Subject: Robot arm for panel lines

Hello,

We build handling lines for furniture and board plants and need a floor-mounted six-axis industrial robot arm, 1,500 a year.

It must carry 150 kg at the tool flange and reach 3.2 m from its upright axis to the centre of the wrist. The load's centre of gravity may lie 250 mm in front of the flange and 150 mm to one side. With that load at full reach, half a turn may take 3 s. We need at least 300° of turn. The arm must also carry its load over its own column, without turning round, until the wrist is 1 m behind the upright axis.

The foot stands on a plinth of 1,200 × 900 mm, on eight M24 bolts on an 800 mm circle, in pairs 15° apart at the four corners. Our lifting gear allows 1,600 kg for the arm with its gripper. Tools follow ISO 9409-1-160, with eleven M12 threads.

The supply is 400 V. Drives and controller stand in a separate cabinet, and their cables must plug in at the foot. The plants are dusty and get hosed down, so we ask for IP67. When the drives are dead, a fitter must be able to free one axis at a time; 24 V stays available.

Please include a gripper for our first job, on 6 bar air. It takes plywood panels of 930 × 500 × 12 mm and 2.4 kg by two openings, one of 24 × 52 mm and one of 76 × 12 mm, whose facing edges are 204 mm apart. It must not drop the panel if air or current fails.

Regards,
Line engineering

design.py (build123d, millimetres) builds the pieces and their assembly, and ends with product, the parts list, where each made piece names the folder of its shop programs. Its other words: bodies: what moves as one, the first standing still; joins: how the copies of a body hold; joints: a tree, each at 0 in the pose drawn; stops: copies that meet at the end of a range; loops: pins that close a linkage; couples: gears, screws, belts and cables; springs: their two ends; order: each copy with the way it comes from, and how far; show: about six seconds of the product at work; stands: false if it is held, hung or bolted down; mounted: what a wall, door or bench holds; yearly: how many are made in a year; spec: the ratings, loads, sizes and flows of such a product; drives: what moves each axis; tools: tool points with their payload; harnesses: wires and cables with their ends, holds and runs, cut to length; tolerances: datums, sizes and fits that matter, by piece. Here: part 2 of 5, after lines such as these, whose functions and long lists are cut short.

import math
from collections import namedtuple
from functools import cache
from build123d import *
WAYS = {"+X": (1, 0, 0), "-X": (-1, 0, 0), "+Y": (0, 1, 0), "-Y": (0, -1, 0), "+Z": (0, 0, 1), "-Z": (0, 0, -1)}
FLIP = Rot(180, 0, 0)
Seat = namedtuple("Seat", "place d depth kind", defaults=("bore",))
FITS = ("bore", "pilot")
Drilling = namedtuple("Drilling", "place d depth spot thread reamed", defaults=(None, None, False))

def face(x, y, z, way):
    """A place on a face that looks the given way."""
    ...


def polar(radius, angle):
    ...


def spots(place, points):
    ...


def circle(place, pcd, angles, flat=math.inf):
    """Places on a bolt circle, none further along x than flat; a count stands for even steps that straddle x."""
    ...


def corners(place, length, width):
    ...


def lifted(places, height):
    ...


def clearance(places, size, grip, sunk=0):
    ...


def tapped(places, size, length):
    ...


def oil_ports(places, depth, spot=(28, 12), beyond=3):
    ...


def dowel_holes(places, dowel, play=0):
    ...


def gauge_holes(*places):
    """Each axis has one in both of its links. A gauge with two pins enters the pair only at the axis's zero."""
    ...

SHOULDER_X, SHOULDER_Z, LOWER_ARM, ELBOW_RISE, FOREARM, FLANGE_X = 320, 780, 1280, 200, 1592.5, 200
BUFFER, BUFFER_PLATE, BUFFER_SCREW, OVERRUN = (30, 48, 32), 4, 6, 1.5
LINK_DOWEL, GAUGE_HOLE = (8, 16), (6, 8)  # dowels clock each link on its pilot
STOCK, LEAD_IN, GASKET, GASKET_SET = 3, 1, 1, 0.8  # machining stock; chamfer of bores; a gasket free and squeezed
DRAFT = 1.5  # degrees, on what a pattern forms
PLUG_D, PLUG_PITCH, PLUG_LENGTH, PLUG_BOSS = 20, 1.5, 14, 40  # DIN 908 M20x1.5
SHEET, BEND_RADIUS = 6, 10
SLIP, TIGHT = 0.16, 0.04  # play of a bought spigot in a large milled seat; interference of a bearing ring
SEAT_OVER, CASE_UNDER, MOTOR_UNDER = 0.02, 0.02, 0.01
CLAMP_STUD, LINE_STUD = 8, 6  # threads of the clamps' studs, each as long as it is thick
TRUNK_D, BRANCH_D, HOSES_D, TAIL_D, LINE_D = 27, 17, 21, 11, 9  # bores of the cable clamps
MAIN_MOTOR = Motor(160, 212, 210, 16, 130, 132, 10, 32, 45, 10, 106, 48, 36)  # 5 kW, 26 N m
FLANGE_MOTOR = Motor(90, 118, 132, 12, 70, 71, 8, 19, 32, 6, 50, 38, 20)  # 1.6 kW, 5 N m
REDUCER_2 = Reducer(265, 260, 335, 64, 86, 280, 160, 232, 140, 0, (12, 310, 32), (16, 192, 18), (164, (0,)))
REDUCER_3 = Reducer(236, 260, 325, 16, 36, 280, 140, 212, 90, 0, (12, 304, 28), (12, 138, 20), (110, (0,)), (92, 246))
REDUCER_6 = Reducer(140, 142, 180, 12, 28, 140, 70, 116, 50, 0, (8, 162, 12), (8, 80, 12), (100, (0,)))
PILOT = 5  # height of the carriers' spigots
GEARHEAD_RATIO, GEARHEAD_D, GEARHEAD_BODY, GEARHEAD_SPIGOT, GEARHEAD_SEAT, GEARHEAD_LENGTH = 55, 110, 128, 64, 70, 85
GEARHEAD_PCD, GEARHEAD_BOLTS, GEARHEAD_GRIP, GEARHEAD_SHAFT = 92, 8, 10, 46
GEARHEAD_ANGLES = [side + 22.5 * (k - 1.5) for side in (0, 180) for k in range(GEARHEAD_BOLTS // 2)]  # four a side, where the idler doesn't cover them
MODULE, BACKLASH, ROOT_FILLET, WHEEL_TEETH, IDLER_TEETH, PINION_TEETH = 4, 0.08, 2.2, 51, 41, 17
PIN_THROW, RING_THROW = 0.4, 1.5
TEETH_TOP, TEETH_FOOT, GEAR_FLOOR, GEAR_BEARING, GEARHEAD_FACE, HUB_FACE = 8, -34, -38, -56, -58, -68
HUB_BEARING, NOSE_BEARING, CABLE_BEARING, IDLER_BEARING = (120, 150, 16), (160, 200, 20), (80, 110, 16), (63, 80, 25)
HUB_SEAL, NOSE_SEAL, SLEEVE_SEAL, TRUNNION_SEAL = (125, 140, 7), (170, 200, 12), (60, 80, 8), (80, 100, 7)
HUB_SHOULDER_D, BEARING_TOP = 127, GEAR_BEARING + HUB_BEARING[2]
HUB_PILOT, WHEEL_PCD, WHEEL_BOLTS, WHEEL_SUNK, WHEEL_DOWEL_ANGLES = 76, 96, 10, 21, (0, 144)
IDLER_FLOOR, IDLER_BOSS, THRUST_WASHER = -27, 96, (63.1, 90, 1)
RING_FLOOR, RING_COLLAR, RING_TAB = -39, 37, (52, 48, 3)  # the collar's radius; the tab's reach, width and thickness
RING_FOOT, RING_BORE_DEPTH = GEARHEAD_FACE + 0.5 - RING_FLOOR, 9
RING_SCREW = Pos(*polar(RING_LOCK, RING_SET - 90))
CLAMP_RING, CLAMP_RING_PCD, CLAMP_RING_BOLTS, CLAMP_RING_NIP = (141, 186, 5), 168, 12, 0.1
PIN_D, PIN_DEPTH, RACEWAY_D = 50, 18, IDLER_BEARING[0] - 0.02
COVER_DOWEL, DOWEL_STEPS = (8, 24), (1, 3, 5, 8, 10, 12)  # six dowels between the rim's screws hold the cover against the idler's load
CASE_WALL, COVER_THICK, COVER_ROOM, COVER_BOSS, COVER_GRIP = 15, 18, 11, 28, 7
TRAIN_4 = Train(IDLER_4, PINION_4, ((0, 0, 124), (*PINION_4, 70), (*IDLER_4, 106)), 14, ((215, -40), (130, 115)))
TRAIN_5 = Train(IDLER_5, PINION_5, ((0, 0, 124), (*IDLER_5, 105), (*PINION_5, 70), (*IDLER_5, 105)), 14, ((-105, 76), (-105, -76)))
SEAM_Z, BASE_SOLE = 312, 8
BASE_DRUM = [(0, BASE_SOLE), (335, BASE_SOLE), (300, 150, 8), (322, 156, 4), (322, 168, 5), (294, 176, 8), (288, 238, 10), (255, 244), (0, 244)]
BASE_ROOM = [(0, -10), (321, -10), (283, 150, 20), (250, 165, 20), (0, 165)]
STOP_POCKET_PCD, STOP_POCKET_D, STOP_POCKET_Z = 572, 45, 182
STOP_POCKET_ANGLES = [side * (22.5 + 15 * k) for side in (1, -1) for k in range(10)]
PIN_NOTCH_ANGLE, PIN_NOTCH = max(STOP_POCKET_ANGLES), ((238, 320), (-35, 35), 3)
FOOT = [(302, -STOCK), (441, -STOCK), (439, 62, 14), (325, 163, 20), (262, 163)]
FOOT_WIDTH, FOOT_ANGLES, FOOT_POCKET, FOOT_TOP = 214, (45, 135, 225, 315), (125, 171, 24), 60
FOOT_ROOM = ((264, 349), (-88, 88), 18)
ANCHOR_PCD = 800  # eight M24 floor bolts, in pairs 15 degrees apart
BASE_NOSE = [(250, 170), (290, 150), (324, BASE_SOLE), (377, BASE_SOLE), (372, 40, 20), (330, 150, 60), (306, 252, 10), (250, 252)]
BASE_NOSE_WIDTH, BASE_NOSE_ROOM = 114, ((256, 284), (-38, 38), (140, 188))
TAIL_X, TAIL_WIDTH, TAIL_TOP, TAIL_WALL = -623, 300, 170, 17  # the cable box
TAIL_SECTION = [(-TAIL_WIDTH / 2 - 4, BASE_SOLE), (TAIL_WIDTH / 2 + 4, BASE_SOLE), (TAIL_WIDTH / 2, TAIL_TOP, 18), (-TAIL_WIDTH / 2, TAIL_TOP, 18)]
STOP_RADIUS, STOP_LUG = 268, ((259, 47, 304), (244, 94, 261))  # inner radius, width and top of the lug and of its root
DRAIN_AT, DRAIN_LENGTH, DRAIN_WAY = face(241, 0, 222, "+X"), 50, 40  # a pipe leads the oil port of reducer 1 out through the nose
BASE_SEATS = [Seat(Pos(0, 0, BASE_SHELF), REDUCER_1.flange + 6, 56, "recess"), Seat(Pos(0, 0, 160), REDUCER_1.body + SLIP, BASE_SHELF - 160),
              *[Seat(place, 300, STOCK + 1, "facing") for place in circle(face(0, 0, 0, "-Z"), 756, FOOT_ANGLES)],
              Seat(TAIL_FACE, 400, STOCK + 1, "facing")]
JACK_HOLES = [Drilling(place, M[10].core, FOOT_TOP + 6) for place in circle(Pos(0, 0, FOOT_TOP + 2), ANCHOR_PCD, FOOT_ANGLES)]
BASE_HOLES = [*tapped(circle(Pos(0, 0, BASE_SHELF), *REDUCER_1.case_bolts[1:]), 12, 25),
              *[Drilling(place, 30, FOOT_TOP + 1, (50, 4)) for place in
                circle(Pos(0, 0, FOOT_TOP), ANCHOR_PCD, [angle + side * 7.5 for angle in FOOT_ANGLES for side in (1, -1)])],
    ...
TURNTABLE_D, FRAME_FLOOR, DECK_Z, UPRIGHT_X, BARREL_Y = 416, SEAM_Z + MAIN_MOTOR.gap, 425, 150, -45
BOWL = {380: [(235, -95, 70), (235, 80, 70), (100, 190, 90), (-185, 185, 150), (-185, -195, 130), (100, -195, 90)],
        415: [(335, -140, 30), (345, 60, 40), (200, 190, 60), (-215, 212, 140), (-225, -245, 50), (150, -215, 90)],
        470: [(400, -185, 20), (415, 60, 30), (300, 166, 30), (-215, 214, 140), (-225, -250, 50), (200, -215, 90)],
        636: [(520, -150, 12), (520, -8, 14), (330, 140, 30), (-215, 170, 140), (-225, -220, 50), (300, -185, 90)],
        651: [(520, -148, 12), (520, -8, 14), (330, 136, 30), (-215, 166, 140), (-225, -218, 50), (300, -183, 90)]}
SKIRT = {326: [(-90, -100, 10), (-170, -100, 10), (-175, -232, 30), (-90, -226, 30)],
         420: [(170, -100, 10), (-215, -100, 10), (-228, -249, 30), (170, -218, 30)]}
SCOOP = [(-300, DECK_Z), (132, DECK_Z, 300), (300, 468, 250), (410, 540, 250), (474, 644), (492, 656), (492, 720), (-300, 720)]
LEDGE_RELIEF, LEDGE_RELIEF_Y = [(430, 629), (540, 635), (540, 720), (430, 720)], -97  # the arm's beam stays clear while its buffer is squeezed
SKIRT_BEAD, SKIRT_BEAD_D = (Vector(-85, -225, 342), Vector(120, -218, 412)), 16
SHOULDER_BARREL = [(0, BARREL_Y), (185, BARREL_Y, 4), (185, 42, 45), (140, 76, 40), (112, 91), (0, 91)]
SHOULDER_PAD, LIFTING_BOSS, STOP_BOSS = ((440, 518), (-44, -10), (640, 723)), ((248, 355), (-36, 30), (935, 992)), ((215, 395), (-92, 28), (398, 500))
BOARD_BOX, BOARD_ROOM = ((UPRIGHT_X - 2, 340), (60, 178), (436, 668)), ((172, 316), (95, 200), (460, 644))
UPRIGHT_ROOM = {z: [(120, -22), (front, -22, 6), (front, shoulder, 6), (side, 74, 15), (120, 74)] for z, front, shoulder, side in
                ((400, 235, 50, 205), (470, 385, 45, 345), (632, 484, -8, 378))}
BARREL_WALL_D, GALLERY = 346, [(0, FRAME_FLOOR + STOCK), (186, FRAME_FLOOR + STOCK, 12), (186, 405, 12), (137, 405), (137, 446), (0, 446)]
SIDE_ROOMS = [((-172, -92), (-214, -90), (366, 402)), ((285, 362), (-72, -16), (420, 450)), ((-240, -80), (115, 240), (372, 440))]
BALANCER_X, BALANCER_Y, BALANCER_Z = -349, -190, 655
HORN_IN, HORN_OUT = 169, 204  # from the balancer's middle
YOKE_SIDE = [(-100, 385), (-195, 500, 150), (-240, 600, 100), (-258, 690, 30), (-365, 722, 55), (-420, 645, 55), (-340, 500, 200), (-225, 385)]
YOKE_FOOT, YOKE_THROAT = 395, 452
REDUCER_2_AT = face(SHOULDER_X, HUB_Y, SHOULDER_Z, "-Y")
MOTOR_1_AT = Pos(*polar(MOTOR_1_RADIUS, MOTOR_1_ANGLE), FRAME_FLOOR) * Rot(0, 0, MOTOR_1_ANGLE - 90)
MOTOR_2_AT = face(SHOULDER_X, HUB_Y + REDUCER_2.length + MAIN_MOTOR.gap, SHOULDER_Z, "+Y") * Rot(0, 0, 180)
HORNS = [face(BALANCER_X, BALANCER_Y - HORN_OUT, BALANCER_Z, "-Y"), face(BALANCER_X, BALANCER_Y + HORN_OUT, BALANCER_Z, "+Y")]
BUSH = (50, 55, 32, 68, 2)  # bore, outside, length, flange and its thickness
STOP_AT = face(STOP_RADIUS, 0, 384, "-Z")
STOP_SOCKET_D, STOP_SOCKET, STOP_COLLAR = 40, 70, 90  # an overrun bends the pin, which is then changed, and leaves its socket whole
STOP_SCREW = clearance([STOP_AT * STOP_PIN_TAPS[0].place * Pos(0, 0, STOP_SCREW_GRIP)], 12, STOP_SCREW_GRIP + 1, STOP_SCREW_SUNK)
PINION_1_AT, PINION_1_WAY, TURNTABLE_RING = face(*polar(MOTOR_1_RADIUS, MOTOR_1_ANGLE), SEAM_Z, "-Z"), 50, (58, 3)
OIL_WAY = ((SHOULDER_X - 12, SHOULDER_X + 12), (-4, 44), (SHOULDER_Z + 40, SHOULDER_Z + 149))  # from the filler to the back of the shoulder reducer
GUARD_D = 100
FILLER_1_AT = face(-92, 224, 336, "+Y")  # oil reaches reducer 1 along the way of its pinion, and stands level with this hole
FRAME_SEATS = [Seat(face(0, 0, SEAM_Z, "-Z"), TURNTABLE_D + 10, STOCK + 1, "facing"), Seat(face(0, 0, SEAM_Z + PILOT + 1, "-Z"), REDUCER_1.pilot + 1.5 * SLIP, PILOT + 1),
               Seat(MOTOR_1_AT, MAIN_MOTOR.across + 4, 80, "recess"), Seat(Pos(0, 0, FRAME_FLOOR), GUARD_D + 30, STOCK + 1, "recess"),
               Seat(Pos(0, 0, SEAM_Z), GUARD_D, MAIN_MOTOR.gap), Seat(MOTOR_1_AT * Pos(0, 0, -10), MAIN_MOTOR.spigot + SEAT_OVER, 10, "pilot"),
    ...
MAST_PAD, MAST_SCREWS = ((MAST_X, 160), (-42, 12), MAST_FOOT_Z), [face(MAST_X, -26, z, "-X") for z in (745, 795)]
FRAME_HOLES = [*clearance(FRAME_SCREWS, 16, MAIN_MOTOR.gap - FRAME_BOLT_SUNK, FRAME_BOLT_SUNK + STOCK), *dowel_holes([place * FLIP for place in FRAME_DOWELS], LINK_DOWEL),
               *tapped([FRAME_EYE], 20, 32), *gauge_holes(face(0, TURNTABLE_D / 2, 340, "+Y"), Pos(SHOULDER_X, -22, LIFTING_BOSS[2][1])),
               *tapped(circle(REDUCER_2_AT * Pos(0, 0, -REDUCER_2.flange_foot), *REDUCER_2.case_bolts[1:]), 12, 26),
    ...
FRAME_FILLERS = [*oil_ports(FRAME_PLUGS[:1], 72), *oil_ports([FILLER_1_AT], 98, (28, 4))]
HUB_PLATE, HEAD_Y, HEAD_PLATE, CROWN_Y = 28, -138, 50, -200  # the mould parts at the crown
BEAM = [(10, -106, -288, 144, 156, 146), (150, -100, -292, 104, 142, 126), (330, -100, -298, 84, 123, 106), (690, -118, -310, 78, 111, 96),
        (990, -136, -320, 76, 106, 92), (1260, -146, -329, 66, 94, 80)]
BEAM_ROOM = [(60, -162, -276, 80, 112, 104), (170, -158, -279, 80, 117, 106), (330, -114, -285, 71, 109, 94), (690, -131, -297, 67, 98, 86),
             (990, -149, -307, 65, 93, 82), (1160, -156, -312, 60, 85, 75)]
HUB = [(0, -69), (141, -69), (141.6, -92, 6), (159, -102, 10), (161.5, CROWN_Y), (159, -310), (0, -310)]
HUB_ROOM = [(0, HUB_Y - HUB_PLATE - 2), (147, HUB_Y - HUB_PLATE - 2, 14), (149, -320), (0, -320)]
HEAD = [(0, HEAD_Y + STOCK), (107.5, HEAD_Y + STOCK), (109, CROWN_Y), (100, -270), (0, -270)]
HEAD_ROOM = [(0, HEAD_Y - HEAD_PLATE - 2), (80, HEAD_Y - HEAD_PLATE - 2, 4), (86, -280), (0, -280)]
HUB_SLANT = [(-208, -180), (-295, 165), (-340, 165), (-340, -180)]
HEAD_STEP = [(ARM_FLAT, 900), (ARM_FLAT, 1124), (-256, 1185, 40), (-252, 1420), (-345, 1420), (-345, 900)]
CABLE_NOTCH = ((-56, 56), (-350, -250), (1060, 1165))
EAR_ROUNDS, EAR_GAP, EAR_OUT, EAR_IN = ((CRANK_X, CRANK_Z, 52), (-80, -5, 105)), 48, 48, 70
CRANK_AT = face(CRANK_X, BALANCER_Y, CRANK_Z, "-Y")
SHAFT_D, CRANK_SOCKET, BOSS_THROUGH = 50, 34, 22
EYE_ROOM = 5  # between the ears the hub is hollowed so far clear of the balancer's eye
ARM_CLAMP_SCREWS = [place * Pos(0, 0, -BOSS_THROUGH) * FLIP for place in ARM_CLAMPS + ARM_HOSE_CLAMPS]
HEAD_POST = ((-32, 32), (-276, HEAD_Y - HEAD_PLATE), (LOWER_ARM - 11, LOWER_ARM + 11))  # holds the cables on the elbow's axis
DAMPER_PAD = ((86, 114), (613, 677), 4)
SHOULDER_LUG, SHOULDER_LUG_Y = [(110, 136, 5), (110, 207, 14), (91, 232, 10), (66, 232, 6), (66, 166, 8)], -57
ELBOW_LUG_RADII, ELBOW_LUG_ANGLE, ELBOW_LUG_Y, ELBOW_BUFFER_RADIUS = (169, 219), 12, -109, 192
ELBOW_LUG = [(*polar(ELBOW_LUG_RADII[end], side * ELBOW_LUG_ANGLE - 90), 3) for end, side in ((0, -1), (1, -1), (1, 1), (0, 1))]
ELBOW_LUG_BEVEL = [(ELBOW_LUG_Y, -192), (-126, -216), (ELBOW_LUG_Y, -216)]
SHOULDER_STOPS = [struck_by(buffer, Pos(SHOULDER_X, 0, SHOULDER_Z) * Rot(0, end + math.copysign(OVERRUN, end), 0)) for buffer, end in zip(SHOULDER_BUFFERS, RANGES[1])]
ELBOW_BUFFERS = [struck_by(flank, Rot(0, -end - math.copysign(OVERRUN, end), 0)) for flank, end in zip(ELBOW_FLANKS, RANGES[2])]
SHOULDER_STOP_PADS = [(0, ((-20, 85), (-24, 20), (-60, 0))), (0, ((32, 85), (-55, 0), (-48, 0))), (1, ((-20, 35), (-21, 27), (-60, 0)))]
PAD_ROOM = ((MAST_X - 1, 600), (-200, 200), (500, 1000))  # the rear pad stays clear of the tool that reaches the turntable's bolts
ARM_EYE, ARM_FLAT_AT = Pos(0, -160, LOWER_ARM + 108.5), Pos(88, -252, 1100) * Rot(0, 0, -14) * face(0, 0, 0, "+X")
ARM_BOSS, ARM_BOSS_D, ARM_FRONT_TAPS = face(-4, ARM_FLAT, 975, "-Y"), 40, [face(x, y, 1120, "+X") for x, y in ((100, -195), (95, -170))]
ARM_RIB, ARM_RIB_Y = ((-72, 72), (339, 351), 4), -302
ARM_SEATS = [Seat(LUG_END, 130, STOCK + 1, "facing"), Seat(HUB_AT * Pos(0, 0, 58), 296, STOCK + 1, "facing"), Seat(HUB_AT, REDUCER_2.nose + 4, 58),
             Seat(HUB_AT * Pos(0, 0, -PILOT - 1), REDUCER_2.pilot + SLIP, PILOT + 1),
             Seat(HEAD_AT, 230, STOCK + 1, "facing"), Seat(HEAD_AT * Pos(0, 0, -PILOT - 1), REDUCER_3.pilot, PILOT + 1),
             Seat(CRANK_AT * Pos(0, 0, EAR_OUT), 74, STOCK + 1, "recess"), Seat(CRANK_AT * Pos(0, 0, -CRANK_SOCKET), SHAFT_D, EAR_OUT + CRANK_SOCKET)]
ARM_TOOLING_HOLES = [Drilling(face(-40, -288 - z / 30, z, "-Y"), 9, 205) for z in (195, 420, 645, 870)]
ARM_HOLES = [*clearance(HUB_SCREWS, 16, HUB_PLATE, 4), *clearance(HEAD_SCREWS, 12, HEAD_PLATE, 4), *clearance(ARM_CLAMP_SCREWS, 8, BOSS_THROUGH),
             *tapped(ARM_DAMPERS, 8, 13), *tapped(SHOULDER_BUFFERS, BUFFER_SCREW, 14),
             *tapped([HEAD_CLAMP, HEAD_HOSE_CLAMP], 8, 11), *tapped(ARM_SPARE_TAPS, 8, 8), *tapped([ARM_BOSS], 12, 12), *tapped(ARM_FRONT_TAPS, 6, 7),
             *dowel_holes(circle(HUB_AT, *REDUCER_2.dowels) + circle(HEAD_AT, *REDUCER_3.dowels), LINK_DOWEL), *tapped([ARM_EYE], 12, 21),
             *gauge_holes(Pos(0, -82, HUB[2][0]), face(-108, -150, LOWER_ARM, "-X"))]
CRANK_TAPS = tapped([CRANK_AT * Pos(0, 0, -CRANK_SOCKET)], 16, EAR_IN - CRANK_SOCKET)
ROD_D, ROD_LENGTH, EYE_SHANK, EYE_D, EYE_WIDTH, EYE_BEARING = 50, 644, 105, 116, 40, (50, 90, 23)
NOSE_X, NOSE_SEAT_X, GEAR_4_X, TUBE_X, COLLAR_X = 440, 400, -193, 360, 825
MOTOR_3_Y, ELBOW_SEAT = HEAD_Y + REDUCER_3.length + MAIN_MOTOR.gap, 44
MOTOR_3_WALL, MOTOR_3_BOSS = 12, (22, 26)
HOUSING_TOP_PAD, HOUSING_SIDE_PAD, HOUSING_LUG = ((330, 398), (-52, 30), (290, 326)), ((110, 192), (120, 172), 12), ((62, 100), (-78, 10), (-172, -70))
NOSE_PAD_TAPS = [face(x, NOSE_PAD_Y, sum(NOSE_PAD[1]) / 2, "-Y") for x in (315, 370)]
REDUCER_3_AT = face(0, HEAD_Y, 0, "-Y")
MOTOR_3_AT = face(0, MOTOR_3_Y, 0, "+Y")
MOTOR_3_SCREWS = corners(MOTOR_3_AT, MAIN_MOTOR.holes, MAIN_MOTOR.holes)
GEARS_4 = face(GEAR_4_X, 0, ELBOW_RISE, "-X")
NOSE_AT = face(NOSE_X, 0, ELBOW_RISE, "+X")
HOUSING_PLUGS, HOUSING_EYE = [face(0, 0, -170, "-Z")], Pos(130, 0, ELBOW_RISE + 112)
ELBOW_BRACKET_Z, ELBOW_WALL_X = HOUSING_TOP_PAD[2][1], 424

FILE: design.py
ELBOW_SCREWS = spots(Pos(0, 0, ELBOW_BRACKET_Z), [(354, -32), (354, 6)])
ELBOW_CLAMP, ELBOW_HOSE_CLAMP = face(ELBOW_WALL_X, -100, ELBOW_BRACKET_Z + 33, "+X"), face(ELBOW_WALL_X - SHEET, -66, ELBOW_BRACKET_Z + 33, "-X")
HOUSING_CLAMP, HOUSING_HOSE_CLAMP = face(300, 130, 158, "+Y"), face(375, 130, 232, "+Y") * Rot(0, 0, 90)
VALVE_PLATE_AT = face(HOUSING_LUG[0][1], 0, 0, "+X")
VALVE_PLATE = [(-62, -139, 6), (-62, -172, 6), (10, -190, 15), (20, -296, 10), (195, -296, 10), (185, -150, 10), (30, -139, 10)]
VALVE_PLATE_SCREWS, VALVE_PLATE_WINDOWS = [(-45, -153), (-10, -153)], [(48, -215), (88, -178), (62, -268), (112, -272)]
VALVE_PLATE_SPARES = [(34, -174), (36, -246), (156, -272)]
VALVE, VALVE_AT, VALVE_FIXING = (56, 74, 34), VALVE_PLATE_AT * Pos(145, -205, SHEET), [(-20, 0), (20, 0)]
TUBE_PCD, TUBE_BOLTS, TUBE_PILOT, COLLAR_PCD, COLLAR_BOLTS, COLLAR_PILOT, COLLAR_GRIP, SHAFT_FLANGE = 136, 12, 90, 183, 12, 150, 30, 16
COLLAR_RADIUS, COLLAR_BACK, COLLAR_FACED, SHAFT_BACK, SHAFT_FACED = 104, COLLAR_X - COLLAR_GRIP, 163, TUBE_X - SHAFT_FLANGE, 116
BULKHEAD, GLAND_D = (COLLAR_X - 18, COLLAR_X - 6), 50  # this wall and its gland shut the wrist off from the open tube
# tube and shaft are two castings, each as long as the lathe takes
FOREARM_TUBE = [(36, TUBE_X - 5), (44.4, TUBE_X - 5), (44.93, TUBE_X - 4.4), (44.93, TUBE_X), (79, TUBE_X), (80.03, TUBE_X + 1), (80.03, 420), (84, 420), (85, 422),
                (85, 443), (95, 443), (95, 620, 200), (79, 715, 100), (79, COLLAR_BACK - 4), (COLLAR_FACED / 2, COLLAR_BACK - 2.5),
                (COLLAR_FACED / 2, COLLAR_BACK), (COLLAR_RADIUS, COLLAR_BACK), (COLLAR_RADIUS, COLLAR_X),
                (76, COLLAR_X), (75, COLLAR_X - 1), (75, BULKHEAD[1]), (26, BULKHEAD[1]), (25, BULKHEAD[1] - 1), (25, BULKHEAD[0]), (64, BULKHEAD[0], 8), (66, 712, 100),
                (82, 618, 200), (82, 470, 20), (66, 445, 20), (64, 398, 15), (36, 392, 5)]
TUBE_STOCK = [[(36, TUBE_X - 8), (48, TUBE_X - 8), (48, TUBE_X - 4.5), (83, TUBE_X - 3), (83, 416), (88, 417), (88, 439), (95, 440), (95, 444), (70, 444), (70, 380), (36, 380)],
              [(22, BULKHEAD[0]), (70, BULKHEAD[0]), (78, COLLAR_BACK - 3.2), (COLLAR_RADIUS, COLLAR_BACK - 2), (COLLAR_RADIUS, COLLAR_X + 3), (72, COLLAR_X + 3),
               (72, COLLAR_X - 3), (22, COLLAR_X - 3)]]
SHAFT_X = GEAR_4_X - HUB_FACE
FOREARM_SHAFT = [(33, SHAFT_X + 5), (38, SHAFT_X + 5), (38, SHAFT_X + 1), (39, SHAFT_X), (59, SHAFT_X), (59, SHAFT_X + 30, 10), (46, SHAFT_X + 60, 30),
                 (46, TUBE_X - 45, 30), (56, SHAFT_BACK - 4), (SHAFT_FACED / 2, SHAFT_BACK - 3), (SHAFT_FACED / 2, SHAFT_BACK), (78, SHAFT_BACK), (78, TUBE_X),
                 (46, TUBE_X), (45, TUBE_X - 1), (45, TUBE_X - 6), (33, TUBE_X - 6)]
SHAFT_STOCK = [[(33, SHAFT_X - 3), (59, SHAFT_X - 3), (59, SHAFT_X + 8), (33, SHAFT_X + 8)],
               [(33, SHAFT_BACK - 4), (78, SHAFT_BACK - 2), (78, TUBE_X + 3), (42, TUBE_X + 3), (42, TUBE_X - 3), (33, TUBE_X - 3)]]
TUBE_WINDOW_X, TUBE_WINDOW = 585, (120, 56)
TUBE_PAD, TUBE_PAD_Y, TUBE_PAD_ROOT = ((500, 719), (-43, 43), 15), -92, [(0, 480), (88, 480), (88, 620), (72, 720), (0, 720)]
TUBE_CLAMP = face(700, TUBE_PAD_Y, 0, "-Y")
SHAFT_SCREWS = circle(face(TUBE_X - SHAFT_FLANGE, 0, 0, "-X"), TUBE_PCD, TUBE_BOLTS)
COLLAR_SCREWS = circle(face(COLLAR_X - COLLAR_GRIP, 0, 0, "-X"), COLLAR_PCD, COLLAR_BOLTS)
TUBE_DOWELS = [face(TUBE_X, TUBE_PCD / 2, 0, "-X"), face(COLLAR_X, COLLAR_PCD / 2, 0, "+X")]
TUBE_HOLES = [*tapped(lifted(SHAFT_SCREWS, -SHAFT_FLANGE), 10, 22), *clearance(COLLAR_SCREWS, 12, COLLAR_GRIP), *tapped([TUBE_CLAMP], LINE_STUD, 8),
              *dowel_holes(TUBE_DOWELS, LINK_DOWEL), *gauge_holes(face(454, 0, -95, "-Z"))]
SHAFT_END = face(SHAFT_X, 0, 0, "-X")
SHAFT_HOLES = [*clearance(SHAFT_SCREWS, 10, SHAFT_FLANGE), *tapped(circle(SHAFT_END, WHEEL_PCD, WHEEL_BOLTS), 10, 18),
               *dowel_holes([TUBE_DOWELS[0] * FLIP, *circle(SHAFT_END, WHEEL_PCD, WHEEL_DOWEL_ANGLES)], LINK_DOWEL)]
SLEEVE_DOME = [(0, 14), (100, 14), (62, 37, 20), (0, 37)]
SLEEVE_SEAL_Z = 22
REAR_CLAMP, REAR_LINE_CLAMP = Pos(228, 56, COVER_BOSS) * Rot(0, 0, 15), Pos(112, 78, COVER_BOSS) * Rot(0, 0, 45)

# ---------------------------------------------------------------- wrist, from its centre
NECK_X, FORK_HALF, FORK_ROOT, CHEEK_BOSS, TILT_HALF, GEAR_5_Y, WRIST_COVER_Y, CHANNEL_Y = COLLAR_X - FOREARM, 103, -222, 91, 88, 156, -128, -114
NECK = [(0, NECK_X - 8), (104, NECK_X - 8), (104, NECK_X + 28, 6), (84, NECK_X + 34, 12), (79, -560), (79, -520), (0, -520)]
# x, the two sides, half height and corner radius
WRIST_BODY = [(-580, -77, 77, 77, 75), (-520, -80, 84, 79, 72), (-450, -96, 104, 82, 50), (-380, -116, 122, 86, 34), (-300, -121, 128, 88, 28),
              (-225, -122, 130, 88, 26)]
WRIST_ROOM = [(-570, -66, 66, 66, 64), (-520, -70, 72, 69, 62), (-450, -84, 90, 71, 40), (-380, -103, 101, 73, 24), (-300, -108, 102, 74, 18), (-233, -108, 102, 74, 18)]
NECK_BORE, FORK_RADIUS, FORK_BLEND = 137, 70, 8
CHEEK_BOSSES = {way: [(0, CHEEK_BOSS), (80, CHEEK_BOSS, 10), (foot, FORK_HALF + 1), (0, FORK_HALF + 1)] for way, foot in (("+Y", 102), ("-Y", 91))}
NARROW_CHEEK, WRIST_HATCH = ((0, 0, 98), (-186, 0, 98), (-322, 0, 82), (-186, 0, 98)), ((-364, -236), (-135, -90), (-58, 58))
GEARS_5, WRIST_COVER_AT = face(0, GEAR_5_Y, 0, "+Y"), face(0, WRIST_COVER_Y, 0, "-Y")
WRIST_COVER_HEIGHT, WRIST_COVER_WALL, WRIST_COVER_BOLTS = 23, 5, 10
# The narrow cheek is too supple for thrust: its roller bearing slides endwise, and carries only across the axis
CABLE_BEARING_Y, CABLE_PCD, CABLE_BOLTS, CABLE_PILOT, CABLE_GRIP = -100, 65, 6, 52, 21
# The cables of motor 6 don't twist. They pass round the cheek's nose in a duct to a clamp, turn back in a free U, and wind onto a greased drum on the trunnion;
# from a clamp there they dive through a gap in the drum into the bore
DRUM_FLOOR, DRUM_FOOT, DRUM_TOP, DRUM_RADIUS, DRUM_WALL, DRUM_GAP, DRUM_GAP_WIDTH = 31, 36, 55, 48.5, 4, (199, 287), 18
DUCT_RIB, DUCT_START, DUCT_END = (65, 70), -186, -88  # a rib in the cheek and one in its cover wall the duct off: radii, first x, last angle
CABLE_TRUNNION = [(23, -4), (25.4, -4), (25.98, -3.4), (25.98, 0), (39, 0), (40.015, 1.5), (40.015, 28), (43.5, 28), (43.5, 29.5), (62, 29.5), (62, DRUM_FOOT - 1),
                  (61, DRUM_FOOT), (DRUM_RADIUS, DRUM_FOOT), (DRUM_RADIUS, DRUM_TOP - 1), (DRUM_RADIUS - 1, DRUM_TOP), (DRUM_RADIUS - DRUM_WALL + 1, DRUM_TOP),
                  (DRUM_RADIUS - DRUM_WALL, DRUM_TOP - 1), (DRUM_RADIUS - DRUM_WALL, DRUM_FOOT - 1), (39, DRUM_FLOOR), (28, DRUM_FLOOR), (23, 24), (21, 16), (21, -2)]
TRUNNION_SCREWS = circle(Pos(0, 0, CABLE_GRIP), CABLE_PCD, CABLE_BOLTS)
DRUM_CLAMP = Rot(0, 0, DRUM_GAP[1] - 7) * Pos(DRUM_RADIUS + TAIL_D / 2, 0, DRUM_FOOT) * Rot(0, 0, 90)
# a cable tie through two holes of the drum keeps the cables off the cover; they run along its y
DRUM_TIE = Rot(0, 0, DRUM_GAP[0] - 10) * Pos(37, 0, 47) * Rot(0, 0, -35) * Rot(12, 0, 0)
DRUM_TIE_HOLES = [Drilling(Rot(0, 0, angle) * face(DRUM_RADIUS, 0, z, "+X"), 5, DRUM_WALL + 1) for angle, z in ((183, 41), (180, 50))]
TRUNNION_HOLES = clearance(TRUNNION_SCREWS, 6, CABLE_GRIP, DRUM_FLOOR - CABLE_GRIP) + tapped([DRUM_CLAMP], LINE_STUD, 7)
LOOP_CLAMP, WRIST_LINE_CLAMP = face(-50, CHANNEL_Y, -67, "-Y") * Rot(0, 0, -5), face(-400, 20, 90, "+Z")
CHEEK_LINE_CLAMPS = [Pos(-230, -55, COVER_BOSS), Pos(40, -20, COVER_BOSS) * Rot(0, 0, -10)]
# under the neck's cover a hand reaches the plugs of motor 5
NECK_COVER, NECK_WINDOW, NECK_SHEET, NECK_COVER_SLANT = (180, 100, 30), (150, 70, 15), 4, 8
NECK_COVER_AT = Pos(-535, 96.5, 0) * Rot(0, 0, NECK_COVER_SLANT) * face(0, 0, 0, "+Y")
NECK_COVER_SCREWS = spots(Pos(), [(x, side * 42.5) for x in (-55, 0, 55) for side in (1, -1)] + [(82.5, 0), (-82.5, 0)])
CHEEK_NOSE = face(NARROW_CHEEK[0][2], -112, 0, "+X")
CHEEK_STUD, WRIST_COVER_TAPS = Rot(0, -19, 0) * CHEEK_NOSE, spots(Pos(0, 0, WRIST_COVER_HEIGHT), [(-97, 30), (-97, -30)])
WRIST_COVER_PINS = [Drilling(Pos(x, side * y, WRIST_COVER_HEIGHT), 4, depth) for x, y, depth in ((-72, 32, 1), (-92, 88, 6), (48, 74, 6)) for side in (1, -1)]
FORK_DAMPER = face(FORK_ROOT + 6, 0, 0, "+X")

# ---------------------------------------------------------------- tilt housing and turning disc
DISC_THICK, TILT_REAR, TILT_FRONT = 22, -62, 174
TILT_BODY, TILT_PAD = ((TILT_REAR - STOCK, 110), (-82, 82), (-72, 72)), ((-55, 66), (-32, 32), (-80, 80))
TILT_BARREL = [(0, 62), (78, 62), (100, 104, 25), (100, TILT_FRONT + STOCK), (0, TILT_FRONT + STOCK)]
TILT_ROOM_D, TILT_CHANNEL = 125, ((-110, 26), (-73, -40), (-24, 24))
REDUCER_6_AT = face(FLANGE_X - DISC_THICK, 0, 0, "+X")
MOTOR_6_AT = face(FLANGE_X - DISC_THICK - REDUCER_6.length - FLANGE_MOTOR.gap, 0, 0, "-X")
CAP_FIXING, CAP_GRIP = (128, 110), 12
CAP_AT, CAP_SCREWS = face(TILT_REAR, 0, 0, "-X"), corners(Pos(), *CAP_FIXING)
CAP = [(-STOCK, 164, 144, 34), (35, 158, 138, 40), (68, 144, 124, 48), (86, 116, 96, 42)]  # height, length, width, corner radius
CAP_ROOM = [(-5, 150, 126, 58), (35, 146, 122, 56), (65, 133, 112, 50), (80, 110, 90, 40)]
DRIVE_SIDE, CABLE_SIDE = face(0, TILT_HALF, 0, "+Y"), face(0, -TILT_HALF, 0, "-Y")
TILT_CLAMP = face(-50, TILT_CHANNEL[1][0], 0, "+Y")
TILT_PLUGS, TILT_PAD_TAPS = [face(92, 0, -96, "-Z")], [face(-35, side * 18, TILT_PAD[2][0], "-Z") for side in (1, -1)]
STAY_Z = 102
STAY_PAD = ((112, 168), (-22, 22), (80, STAY_Z))
STAY_SCREWS = spots(Pos(0, 0, STAY_Z), [(128, -11), (128, 11)])
TILT_SEATS = [Seat(face(TILT_FRONT, 0, 0, "+X"), 210, STOCK + 1, "facing"),
              Seat(REDUCER_6_AT * Pos(0, 0, -REDUCER_6.flange_foot), REDUCER_6.flange + 3, REDUCER_6.flange_foot - 4),
              Seat(REDUCER_6_AT * Pos(0, 0, -REDUCER_6.length - 2), REDUCER_6.body + SEAT_OVER, REDUCER_6.length + 2 - REDUCER_6.flange_foot, "pilot"),
              Seat(CAP_AT, 240, STOCK + 1, "facing"), Seat(MOTOR_6_AT, FLANGE_MOTOR.across + 3, STOCK + 1, "recess"),
              Seat(MOTOR_6_AT * Pos(0, 0, -FLANGE_MOTOR.gap), FLANGE_MOTOR.spigot + SEAT_OVER, FLANGE_MOTOR.gap, "pilot"),
              Seat(DRIVE_SIDE, 136, STOCK + 1, "facing"), Seat(DRIVE_SIDE * Pos(0, 0, -5), HUB_PILOT, 5),
              Seat(CABLE_SIDE, 104, STOCK + 1, "facing"), Seat(CABLE_SIDE * Pos(0, 0, -24), CABLE_PILOT, 24)]
TILT_HOLES = [*tapped(circle(REDUCER_6_AT * Pos(0, 0, -REDUCER_6.flange_foot), *REDUCER_6.case_bolts[1:]), 8, 17),
              *tapped(corners(MOTOR_6_AT, FLANGE_MOTOR.holes, FLANGE_MOTOR.holes), 8, 16), *tapped([CAP_AT * screw for screw in CAP_SCREWS], 6, 15),
              *tapped(circle(DRIVE_SIDE, WHEEL_PCD, WHEEL_BOLTS), 10, 19), *tapped(circle(CABLE_SIDE, CABLE_PCD, CABLE_BOLTS), 6, 13),
              *tapped(STAY_SCREWS, 6, 10), *oil_ports(TILT_PLUGS, 64), *dowel_holes(circle(DRIVE_SIDE, WHEEL_PCD, WHEEL_DOWEL_ANGLES), LINK_DOWEL),
              *gauge_holes(face(135, -100, 0, "-Y")), *tapped(TILT_PAD_TAPS, 8, 8)]
TILT_CLAMP_TAPS = tapped([TILT_CLAMP * Pos(0, 0, -10) * FLIP], LINE_STUD, 10)
# the tool face is ISO 9409-1-160-11-M12; the gripper takes every second hole
TOOL_PCD, TOOL_ANGLES, TOOL_BOLTS, TOOL_RECESS, TOOL_PIN, DISC_GRIP = 160, range(30, 360, 30), 6, 100, (12, 24), 6
TURNING_DISC = [(0, -8), (50, -8), (50, -1), (51, 0), (99, 0), (100, -1), (100, 1 - DISC_THICK), (99, -DISC_THICK), (26, -DISC_THICK), (25, 1 - DISC_THICK),
                (25, PILOT + 1 - DISC_THICK), (0, PILOT + 1 - DISC_THICK)]
DISC_SCREWS = circle(Pos(0, 0, DISC_GRIP - DISC_THICK), *REDUCER_6.output_bolts[1:])
TOOL_DOWEL = Pos(TOOL_PCD / 2, 0, 0)
DISC_HOLES = [*clearance(DISC_SCREWS, 8, DISC_GRIP, 8), *tapped(circle(Pos(), TOOL_PCD, TOOL_ANGLES), 12, DISC_THICK),
              Drilling(TOOL_DOWEL, TOOL_PIN[0], DISC_THICK + 1, reamed=True), *dowel_holes(circle(face(0, 0, -DISC_THICK, "-Z"), *REDUCER_6.dowels), LINK_DOWEL),
              *gauge_holes(face(-100, 0, -DISC_THICK / 2, "-X"))]

# ---------------------------------------------------------------- gripper and panel: z out of the flange, x along the jaws' travel
UNION_FLANGE, UNION_RING, UNION_LENGTH = (184, 28), (90, 138, 32, 84), 88  # flange d and thickness; ring bore, outside, from and to
UNION_PORT, UNION_PORT_Z = 76, 56
AIR_PORTS, PORT_D, PORT_RING = [Pos(10, 0), Pos(-10, 0)], 4, (5, 1.5)  # the air passes from the union's end face straight into the gripper
STAY = [(116, -20, 5), (262, -20, 5), (262, -6.4), (232, -6.4), (232, 6.4), (262, 6.4), (262, 20, 5), (116, 20, 5)]
# The fingers meet the panel in mid-stroke: each jaw can go JAW_STROKE further in, and as far out
GRIPPER, GRIPPER_X, GRIPPER_FIXING, JAW, JAW_X, JAW_STROKE = (230, 84, 48), 12, (56, 44), (44, 70, 22), 86, 7
GRIP_HALF, PANEL_Z, PANEL, PANEL_AT = 102, 200, (500, 930, 12), (62, -58)
GRIPPER_END, GRIPPER_SCREW_PITCH = 30, 40  # length of its end blocks; four screws lie in a row on each side
JAW_TOP = UNION_LENGTH + GRIPPER[2] + JAW[2]
FINGER_BLOCK, FINGER_TIP, FINGER_RADII, FINGER_FIXING = (56, 70, PANEL_Z - JAW_TOP), (10, 9, PANEL[2] + 0.5), (4, 3), [(-8, -22), (-8, 22)]
HOOK_REACH, HOOK_THICK, HOOK_LEAD = 5, 5, 1.5  # each tip hooks behind the panel
FINGER_HOLES = clearance(spots(Pos(0, 0, 12), FINGER_FIXING), 8, 12, FINGER_BLOCK[2] - 12)
PANEL_WINDOW, PANEL_WINDOW_Y, PANEL_SLOT, PANEL_SLIT = (258, 232, 42), 229, (24, 52, 8), (76, 12, 4)
PANEL_SLOTS = [(u * x, v * y) for u in (1, -1) for v in (1, -1) for x, y in ((190, 178), (190, 293), (64, 58), (64, 404))]
PANEL_SLITS = [(u * 190, v * y) for u in (1, -1) for v in (1, -1) for y in (58, 404)]
PANEL_HOLES, PANEL_HOLE_D = [(u * x, v * y) for u in (1, -1) for v in (1, -1) for x, y in ((180, 238), (222, 80), (153, 348))], 8


# ---------------------------------------------------------------- shapes that the pieces share
def outline(points, plane=Plane.XY):
    """A face through corners, each rounded by its third number."""
    ends = []
    for before, corner, after in zip(points[-1:] + points[:-1], points, points[1:] + points[:1]):
        at = Vector(*corner[:2])
        if len(corner) == 2:
            ends.append((at,))
            continue
        back, on = (Vector(*before[:2]) - at).normalized(), (Vector(*after[:2]) - at).normalized()
        half = math.radians(back.get_angle(on)) / 2
        leg, bulge = corner[2] / math.tan(half), corner[2] / math.sin(half) - corner[2]
        ends.append((at + back * leg, at + (back + on).normalized() * bulge, at + on * leg))
    return joined(ends, plane)


def joined(ends, plane):
    """A face through points and three-point arcs, with straights between them."""
    edges = []
    for this, following in zip(ends, ends[1:] + ends[:1]):
        if len(this) == 3:
            edges.append(Edge.make_three_point_arc(*this))
        edges.append(Edge.make_line(this[-1], following[0]))
    return plane * Face(Wire(edges))


def belted(rounds, inset=0, plane=Plane.XY):
    """The face that a belt encloses round circles (u, v, radius), listed anticlockwise."""
    pairs = zip(rounds, rounds[1:] + rounds[:1])
    leaves = [math.degrees(math.atan2(b[1] - a[1], b[0] - a[0]) - math.acos((a[2] - b[2]) / math.dist(a[:2], b[:2]))) for a, b in pairs]
    ends = [tuple(Vector(u, v) + Vector(*polar(radius - inset, meet + (leave - meet) % 360 * part)) for part in (0, 0.5, 1))
            for (u, v, radius), meet, leave in zip(rounds, leaves[-1:] + leaves[:-1], leaves)]
    return joined(ends, plane)


def oblong(us, vs, radius, plane=Plane.XY):
    return outline([(us[0], vs[0], radius), (us[1], vs[0], radius), (us[1], vs[1], radius), (us[0], vs[1], radius)], plane)


def centred(length, width, radius, plane=Plane.XY):
    return oblong((-length / 2, length / 2), (-width / 2, width / 2), radius, plane)


def across(y):
    """The plane at y, with u along x and v along z."""
    return Plane.XZ.offset(-y)


def turned(profile, place=Pos()):
    return place * Solid.revolve(outline(profile, Plane.XZ), 360, Axis.Z)


def rod(place, d, start, end):
    return place * Solid.make_cylinder(d / 2, end - start, Plane.XY.offset(start))


def ring(bore, d, start, end):
    return turned([(bore / 2, start), (d / 2, start), (d / 2, end), (bore / 2, end)])


def block(spans, radius=0, along=None):
    """A box over three spans, with all its edges rounded, or those along one axis."""
    box = Solid.make_box(*(high - low for low, high in spans), Plane(tuple(low for low, _ in spans)))
    return box.fillet(radius, box.edges().filter_by(along) if along else box.edges()) if radius else box


def drawn(section, way, depth):
    """A section drawn out one way, with draft."""
    return Solid.extrude_taper(section if section.normal_at().dot(Vector(WAYS[way])) > 0 else -section, Vector(WAYS[way]) * depth, DRAFT)


def stud(place, d, start, end):
    """A round boss with draft, d across at its end."""
    return turned([(0, start), (d / 2 + abs(end - start) * math.tan(math.radians(DRAFT)), start), (d / 2, end), (0, end)], place)


def bead(start, end, d):
    """A round rib from one point to another."""
    length = (end - start).length
    return turned([(0, 0), (d / 2, 0, 0.4 * d), (d / 2, length, 0.4 * d), (0, length)], Plane(start, z_dir=end - start).location)


def seat_cut(seat):
    r = seat.d / 2
    mouth = [(r, seat.depth - LEAD_IN), (r + LEAD_IN, seat.depth)] if seat.kind in FITS else [(r, seat.depth)]
    return turned([(0, 0), (r, 0), *mouth, (0, seat.depth)], seat.place)


def hole_cut(hole):
    r = hole.d / 2
    point = 0 if hole.d > 25 else r / math.tan(math.radians(59))
    steps = [(0, -hole.depth - point), (r, -hole.depth)]
    steps += [(r, -hole.thread[2]), (hole.thread[0] / 2, -hole.thread[2]), (hole.thread[0] / 2, 0)] if hole.thread else [(r, 0)]
    steps += [(hole.spot[0] / 2, 0), (hole.spot[0] / 2, hole.spot[1]), (0, hole.spot[1])] if hole.spot else [(0, 0)]
    return turned(steps, hole.place)


def cored(seats):
    """What the cores leave open of the large seats."""
    return [rod(seat.place, seat.d - 2 * STOCK, STOCK, seat.depth + 2 * STOCK) for seat in seats if seat.kind != "facing" and seat.d > 54 and seat.depth > 4.5]


def machined(blank, seats=(), holes=()):
    with BuildPart() as piece:
        add(blank)
        for cuts in ([seat_cut(seat) for seat in seats], [hole_cut(hole) for hole in holes]):
            if cuts:
                add(cuts, mode=Mode.SUBTRACT)
    return piece.part

def toothed(teeth):
    """The outline of an involute spur gear, with a tooth on +x."""
    pitch = MODULE * teeth / 2
    base, root, tip = pitch * math.cos(math.radians(20)), pitch - 1.25 * MODULE, pitch + MODULE

    def half(r):
        involute = [math.tan(angle) - angle for angle in (math.radians(20), math.acos(min(base / r, 1)))]
        return math.degrees((math.pi * MODULE / 2 - BACKLASH) / (2 * pitch) + involute[0] - involute[1])

    radii = [max(base, root) + (tip - max(base, root)) * k / 4 for k in range(5)]
    flare = math.degrees(ROOT_FILLET / root) if base > root + ROOT_FILLET else 0
    edges = []
    for at in (360 * k / teeth for k in range(teeth)):
        for side in (-1, 1):
            flank = at + side * half(root)
            edges.append(Edge.make_spline([Vector(*polar(r, at + side * half(r))) for r in radii]))
            if base > root:
                edges.append(Edge.make_line(polar(root + ROOT_FILLET * bool(flare), flank), polar(base, flank)))
            if flare:
                edges.append(Edge.make_tangent_arc(polar(root + ROOT_FILLET, flank), polar(-1, flank), polar(root, flank + side * flare)))
        edges.append(Edge.make_three_point_arc(*(polar(tip, at + side * half(tip)) for side in (-1, 0, 1))))
        edges.append(Edge.make_three_point_arc(*(polar(root, at + turn) for turn in (half(root) + flare, 180 / teeth, 360 / teeth - half(root) - flare))))
    return Face(Wire(edges))


def gear(profile, teeth):
    with BuildPart() as piece:
        add(turned(profile))
        extrude(Pos(0, 0, TEETH_TOP + 1) * toothed(teeth), 90, dir=(0, 0, -1), mode=Mode.INTERSECT)
    return piece.part


def rim_screws(rounds, count):
    rim = belted(rounds, CASE_WALL / 2 + 0.5).outer_wire()
    return [Pos(rim.position_at((k + 0.5) / count)) for k in range(count)]


def rim_dowels(train):
    rim = belted(train.rounds, CASE_WALL / 2 + 0.5).outer_wire()
    return [Pos(rim.position_at(step / train.screws)) for step in DOWEL_STEPS]


def facing_mate(centre, mate):
    """A gear's centre, with y toward its mate; the throw of its pin or ring lies along x."""
    line = math.degrees(math.atan2(centre[1] - mate[1], centre[0] - mate[0]))
    return Pos(*centre) * Rot(0, 0, line + 90)


def pin_at(train):
    return facing_mate(train.idler, (0, 0)) * Pos(-PIN_THROW, 0)


def ring_at(train):
    return facing_mate(train.pinion, train.idler) * Pos(-RING_THROW, 0, RING_FLOOR)


def idler_boss(at, train):
    return at * pin_at(train) * Pos(0, 0, GEAR_FLOOR) * Solid.make_cone(IDLER_BOSS / 2 + 1, IDLER_BOSS / 2 - 1, IDLER_FLOOR + STOCK - GEAR_FLOOR)


def train_seats(at, train, mouth=GEAR_FLOOR + 1):
    """The seats of a gear case: cover face, hub bearing, idler pin and gearhead."""
    pin = at * pin_at(train) * Pos(0, 0, IDLER_FLOOR)
    return [Seat(at * Pos(*train.idler), 700, STOCK + 1, "facing"), Seat(at * Pos(0, 0, GEAR_BEARING), HUB_BEARING[1] - TIGHT, mouth - GEAR_BEARING),
            Seat(pin, IDLER_BOSS + 6, STOCK + 1, "facing"), Seat(pin * Pos(0, 0, -PIN_DEPTH), PIN_D, PIN_DEPTH),
            Seat(at * ring_at(train), 2 * RING_TAB[0] + 2, STOCK, "recess"),
            Seat(at * ring_at(train) * Pos(0, 0, RING_FOOT - STOCK - 1.5), GEARHEAD_SEAT, STOCK + 1.5 - RING_FOOT)]


def gearhead_seat(at, train):
    return Seat(at * Pos(*train.pinion, GEARHEAD_FACE) * FLIP, GEARHEAD_D + 4, STOCK + 1, "facing")


def gearhead_screws(at, train):
    return circle(at * facing_mate(train.pinion, train.idler) * Pos(0, 0, GEARHEAD_FACE + GEARHEAD_GRIP), GEARHEAD_PCD, GEARHEAD_ANGLES)


def train_holes(at, train):
    return [*clearance(gearhead_screws(at, train), 8, GEARHEAD_GRIP, 12), *dowel_holes([at * dowel for dowel in rim_dowels(train)], COVER_DOWEL),
            *tapped([at * screw for screw in rim_screws(train.rounds, train.screws)], 6, 15), *tapped([at * ring_at(train) * RING_SCREW], 6, 11)]


def meshed(angle, teeth, centre, other_teeth, other_centre):
    """The angle of a gear that meshes with one which stands at the given angle."""
    line = math.degrees(math.atan2(other_centre[1] - centre[1], other_centre[0] - centre[0]))
    return line + 180 - (180 - (line - angle) * teeth) / other_teeth


def bend(place, length):
    """A quarter bend of sheet about the z of place, from its +x to its +y."""
    section = outline([(BEND_RADIUS, 0), (BEND_RADIUS + SHEET, 0), (BEND_RADIUS + SHEET, length), (BEND_RADIUS, length)], Plane.XZ)
    return place * Solid.revolve(section, 90, Axis.Z)


def punched(places, d):
    return [rod(place, d, -2 * SHEET, 2 * SHEET) for place in places]


ALONG_X, ALONG_Y = face(0, 0, 0, "+X"), face(0, 0, 0, "+Y")
MOTOR_3_SEAT = Seat(MOTOR_3_AT * Pos(0, 0, -MOTOR_3_WALL), MAIN_MOTOR.spigot + SEAT_OVER, MOTOR_3_WALL, "pilot")
HOUSING_SEATS = [Seat(REDUCER_3_AT * Pos(0, 0, -REDUCER_3.flange_foot), REDUCER_3.flange + 10, 12, "recess"),
                 Seat(REDUCER_3_AT * Pos(0, 0, -REDUCER_3.flange_foot - ELBOW_SEAT), REDUCER_3.body + SEAT_OVER, ELBOW_SEAT, "pilot"),
                 Seat(MOTOR_3_AT, MAIN_MOTOR.across + 4, STOCK + 1, "recess"), MOTOR_3_SEAT,
                 Seat(NOSE_AT, 240, STOCK + 1, "facing"), Seat(NOSE_AT * Pos(0, 0, NOSE_SEAT_X - NOSE_X), NOSE_BEARING[1] - TIGHT, NOSE_X - NOSE_SEAT_X),
                 *train_seats(GEARS_4, TRAIN_4)]
HOUSING_HOLES = [*tapped(circle(REDUCER_3_AT * Pos(0, 0, -REDUCER_3.flange_foot), *REDUCER_3.case_bolts[1:]), 12, 23),
                 *tapped(MOTOR_3_SCREWS, 10, 17), *train_holes(GEARS_4, TRAIN_4), *oil_ports(HOUSING_PLUGS, 26, (28, 4), 6),
                 *tapped(ELBOW_BUFFERS, BUFFER_SCREW, 14),
                 *tapped([HOUSING_EYE], 12, 16), *tapped(NOSE_PAD_TAPS, 8, 11), *gauge_holes(face(-166.2, -80, 0, "-X"), face(428, 0, ELBOW_RISE - 114, "-Z")),
                 *tapped(ELBOW_SCREWS + spots(VALVE_PLATE_AT, VALVE_PLATE_SCREWS) + [HOUSING_CLAMP, HOUSING_HOSE_CLAMP], 8, 11)]
WRIST_COVER_SCREWS = rim_screws(NARROW_CHEEK, WRIST_COVER_BOLTS)
NECK_AT = face(NECK_X, 0, 0, "-X")
NECK_SPIGOT = (COLLAR_PILOT - 0.18, 5)
CLAMP_RING_AT = GEARS_5 * Pos(0, 0, BEARING_TOP)
CLAMP_RING_SEAT = Seat(CLAMP_RING_AT * Pos(0, 0, -CLAMP_RING_NIP), CLAMP_RING[1] + 2, STOCK + 1, "recess")
WRIST_SEATS = [CLAMP_RING_SEAT, *train_seats(GEARS_5, TRAIN_5, BEARING_TOP - CLAMP_RING_NIP),
               Seat(face(0, CHEEK_BOSS - 1, 0, "+Y"), HUB_SEAL[1], GEAR_5_Y + GEAR_BEARING - CHEEK_BOSS + 1),
               Seat(WRIST_COVER_AT * Pos(-150, 0), 560, STOCK + 1, "facing"), Seat(face(0, CABLE_BEARING_Y, 0, "-Y"), CABLE_BEARING[1] - TIGHT, CABLE_BEARING_Y - CHANNEL_Y),
               Seat(face(0, 1 - CHEEK_BOSS, 0, "-Y"), TRUNNION_SEAL[1], 1 - CHEEK_BOSS - CABLE_BEARING_Y),
               Seat(NECK_AT * Pos(0, 0, NECK_SPIGOT[1]), 220, STOCK + 1, "facing"), Seat(NECK_COVER_AT, 196, STOCK + 1, "facing")]
WRIST_HOLES = [*train_holes(GEARS_5, TRAIN_5), *tapped([WRIST_COVER_AT * screw for screw in WRIST_COVER_SCREWS], 6, 15),
               *tapped(circle(NECK_AT, COLLAR_PCD, COLLAR_BOLTS), 12, 23), *dowel_holes([NECK_AT * Pos(COLLAR_PCD / 2, 0)], LINK_DOWEL),
               *tapped([NECK_COVER_AT * screw for screw in NECK_COVER_SCREWS], 6, 10), *gauge_holes(CHEEK_NOSE),
               *tapped([LOOP_CLAMP, WRIST_LINE_CLAMP], LINE_STUD, 8), *tapped([FORK_DAMPER], 8, 11),
               *tapped(circle(CLAMP_RING_SEAT.place, CLAMP_RING_PCD, CLAMP_RING_BOLTS), 6, 13)]


# ---------------------------------------------------------------- castings, each as cast and as machined
@cache
def base_casting():
    def between_sides(profile, width):
        sides = drawn(centred(1000, width, 1, Plane.XY.offset(-STOCK)), "+Z", 300)
        return (Part() + Solid.extrude(outline(profile, across(-width)), (0, 2 * width, 0)) & sides).solid()
    foot = between_sides(FOOT, FOOT_WIDTH)
    foot = foot.fillet(9, [edge for edge in foot.edges() if abs(edge.center().Y) > 1 and edge.center().Z > 0 and edge.center().X > 300])
    pocket = drawn(Pos(ANCHOR_PCD / 2 + 26, 0, 160) * centred(*FOOT_POCKET), "-Z", 158 - FOOT_TOP)
    half = TAIL_WIDTH / 2
    with BuildPart() as base:
        add(turned(BASE_DRUM))
        add([between_sides(BASE_NOSE, BASE_NOSE_WIDTH), *[Rot(0, 0, angle) * foot.cut(pocket) for angle in FOOT_ANGLES]])
        extrude(outline(TAIL_SECTION, Plane.YZ.offset(-240)), STOCK - TAIL_X - 240, dir=(-1, 0, 0))
        add([drawn(oblong((-inner - 56, -inner), (-width / 2, width / 2), 5, Plane.XY.offset(TAIL_TOP)), "+Z", top - TAIL_TOP) for inner, width, top in STOP_LUG])
        add([turned(BASE_ROOM), *[Rot(0, 0, angle) * drawn(oblong(*FOOT_ROOM, Plane.XY.offset(-10)), "+Z", 128) for angle in FOOT_ANGLES]], mode=Mode.SUBTRACT)
        add(block(((TAIL_X - 10, -200), (TAIL_WALL - half, half - TAIL_WALL), (BASE_SOLE + TAIL_WALL, TAIL_TOP - TAIL_WALL)), 12, Axis.X), mode=Mode.SUBTRACT)
        add([stud(place, STOP_POCKET_D, 80, 0) for place in circle(Pos(0, 0, STOP_POCKET_Z), STOP_POCKET_PCD, STOP_POCKET_ANGLES)], mode=Mode.SUBTRACT)
        add(Rot(0, 0, PIN_NOTCH_ANGLE) * drawn(oblong(*PIN_NOTCH, Plane.XY.offset(STOP_POCKET_Z + 64)), "-Z", 64), mode=Mode.SUBTRACT)
        add([*cored(BASE_SEATS), block(BASE_NOSE_ROOM, 10, Axis.Z), rod(DRAIN_AT, DRAIN_WAY, -10, 90)], mode=Mode.SUBTRACT)
    return base.part


def make_base():
    return machined(base_casting(), BASE_SEATS, BASE_HOLES + JACK_HOLES)


def yoke():
    """The two horns of the frame, between which the balancer swings."""
    def trough(half, floor, radius):
        return outline([(BALANCER_Y - half, 760), (BALANCER_Y - half, floor, radius), (BALANCER_Y + half, floor, radius), (BALANCER_Y + half, 760)], Plane.YZ)
    with BuildPart() as horns:
        extrude(trough(HORN_OUT + STOCK, YOKE_FOOT, 190), 500, dir=(-1, 0, 0))
        extrude(trough(HORN_IN, YOKE_THROAT, 150), 500, dir=(-1, 0, 0), mode=Mode.SUBTRACT)
        extrude(outline(YOKE_SIDE, across(BALANCER_Y)), 250, both=True, mode=Mode.INTERSECT)
    return horns.part


@cache
def frame_casting():
    shoulder = face(SHOULDER_X, 0, SHOULDER_Z, "+Y")
    with BuildPart() as room:
        loft([outline(points, Plane.XY.offset(z)) for z, points in UPRIGHT_ROOM.items()], ruled=True)
        add(rod(shoulder, BARREL_WALL_D, -100, 100), mode=Mode.SUBTRACT)
    with BuildPart() as frame:
        loft([outline(points, Plane.XY.offset(z)) for z, points in BOWL.items()], ruled=True)
        add(block(((-300, UPRIGHT_X), (BARREL_Y, 300), (DECK_Z, 720))), mode=Mode.SUBTRACT)
        extrude(outline(SCOOP, across(BARREL_Y)), 300, dir=(0, -1, 0), mode=Mode.SUBTRACT)
        extrude(outline(LEDGE_RELIEF, across(LEDGE_RELIEF_Y)), 300, dir=(0, -1, 0), mode=Mode.SUBTRACT)
        add(rod(Pos(), TURNTABLE_D, SEAM_Z - STOCK, 410))
        loft([outline(points, Plane.XY.offset(z)) for z, points in SKIRT.items()], ruled=True)
        add([yoke(), bead(*SKIRT_BEAD, SKIRT_BEAD_D)])
        add(turned(SHOULDER_BARREL, shoulder))
        add([block(spans, 9) for spans in (SHOULDER_PAD, LIFTING_BOSS, STOP_BOSS)])
        add([block(BOARD_BOX, 20, Axis.Y), block(MAST_PAD, 8, Axis.X)])
        add([SHOULDER_STOPS[k] * block(spans, 4, Axis.Z) & block(PAD_ROOM) for k, spans in SHOULDER_STOP_PADS])
        add([room.part, turned(GALLERY), *[block(spans, 12, Axis.Z) for spans in SIDE_ROOMS]], mode=Mode.SUBTRACT)
        add([rod(STOP_AT, STOP_COLLAR, -STOP_SOCKET - 38, STOCK), rod(MOTOR_1_AT, MAIN_MOTOR.across, -40, STOCK), rod(FILLER_1_AT, PLUG_BOSS, -45, STOCK),
             rod(REDUCER_2_AT * Pos(0, 0, -REDUCER_2.flange_foot), REDUCER_2.flange + 4, 0, STOCK)])
        add(block(BOARD_ROOM, 12, Axis.Y), mode=Mode.SUBTRACT)
        add(cored(FRAME_SEATS), mode=Mode.SUBTRACT)
        add([rod(MOTOR_1_AT, PINION_1_WAY, -60, 0), rod(MOTOR_2_AT, MAIN_MOTOR.spigot - 2 * STOCK, -10, 0), rod(MOTOR_2_AT, MAIN_MOTOR.spigot + 4, -60, -10),
             block(OIL_WAY, 5), rod(Pos(), GUARD_D - 2 * STOCK, 300, 340),
             rod(STOP_AT, STOP_SOCKET_D - 2 * STOCK, STOCK - STOP_SOCKET, 10), *[rod(horn, BUSH[1] - 2 * STOCK, -40, 0) for horn in HORNS]], mode=Mode.SUBTRACT)
    return frame.part


def make_frame():
    return machined(frame_casting(), FRAME_SEATS, FRAME_HOLES + FRAME_FILLERS + STOP_SCREW)


def beam_section(z, inner, outer, at_outer, crown, at_inner):
    radius = 0.42 * (inner - outer)
    side = [(at_outer - 7, outer + 10, 10), (crown - radius, CROWN_Y, radius), (at_inner - 17, inner - 22, 22)]
    return belted(side + [(-x, y, r) for x, y, r in side[::-1]], 0, Plane.XY.offset(z))


@cache
def lower_arm_casting():
    head, crown, elbow = face(0, 0, LOWER_ARM, "+Y"), across(CROWN_Y), Pos(0, 0, LOWER_ARM)
    with BuildPart() as arm:
        loft([beam_section(*row) for row in BEAM])
        add([turned(HUB, ALONG_Y), turned(HEAD, head)])
        for side in (HUB_SLANT, HEAD_STEP):
            extrude(outline(side, Plane.YZ), 200, both=True, mode=Mode.SUBTRACT)
        for way, reach in ((-1, EAR_OUT + STOCK), (1, EAR_IN)):
            extrude(belted(EAR_ROUNDS, 0, across(BALANCER_Y + way * EAR_GAP / 2)), reach - EAR_GAP / 2, dir=(0, way, 0))
        add(rod(CRANK_AT, EYE_D + 2 * EYE_ROOM, -EAR_GAP / 2, EAR_GAP / 2), mode=Mode.SUBTRACT)
        add([drawn(section, "+Y", y - CROWN_Y) for section, y in
             ((oblong(*DAMPER_PAD, crown), -126), (outline(SHOULDER_LUG, crown), SHOULDER_LUG_Y + STOCK), (elbow * outline(ELBOW_LUG, crown), ELBOW_LUG_Y))])
        extrude(elbow * outline(ELBOW_LUG_BEVEL, Plane.YZ), 60, both=True, mode=Mode.SUBTRACT)
        add([stud(ARM_BOSS, ARM_BOSS_D, -BOSS_THROUGH, 0), drawn(oblong(*ARM_RIB, across(ARM_RIB_Y + 8)), "-Y", 8)])
        extrude(centred(44, 44, 6, Plane(ARM_FLAT_AT)), 10, dir=Plane(ARM_FLAT_AT).z_dir, mode=Mode.SUBTRACT)
        add([turned(HUB_ROOM, ALONG_Y), turned(HEAD_ROOM, head)], mode=Mode.SUBTRACT)
        loft([beam_section(*row) for row in BEAM_ROOM], ruled=True, mode=Mode.SUBTRACT)
        add(block(CABLE_NOTCH, 30, Axis.Y), mode=Mode.SUBTRACT)
        add([block(HEAD_POST, 9, Axis.Y), *[stud(place, 30, -BOSS_THROUGH, 0) for place in ARM_CLAMP_SCREWS]])
        add([*cored(ARM_SEATS), rod(CRANK_AT, SHAFT_D - 2 * STOCK, STOCK - CRANK_SOCKET, 60)], mode=Mode.SUBTRACT)
    return arm.part


def make_lower_arm():
    return machined(lower_arm_casting(), ARM_SEATS, ARM_HOLES + CRANK_TAPS + ARM_TOOLING_HOLES)
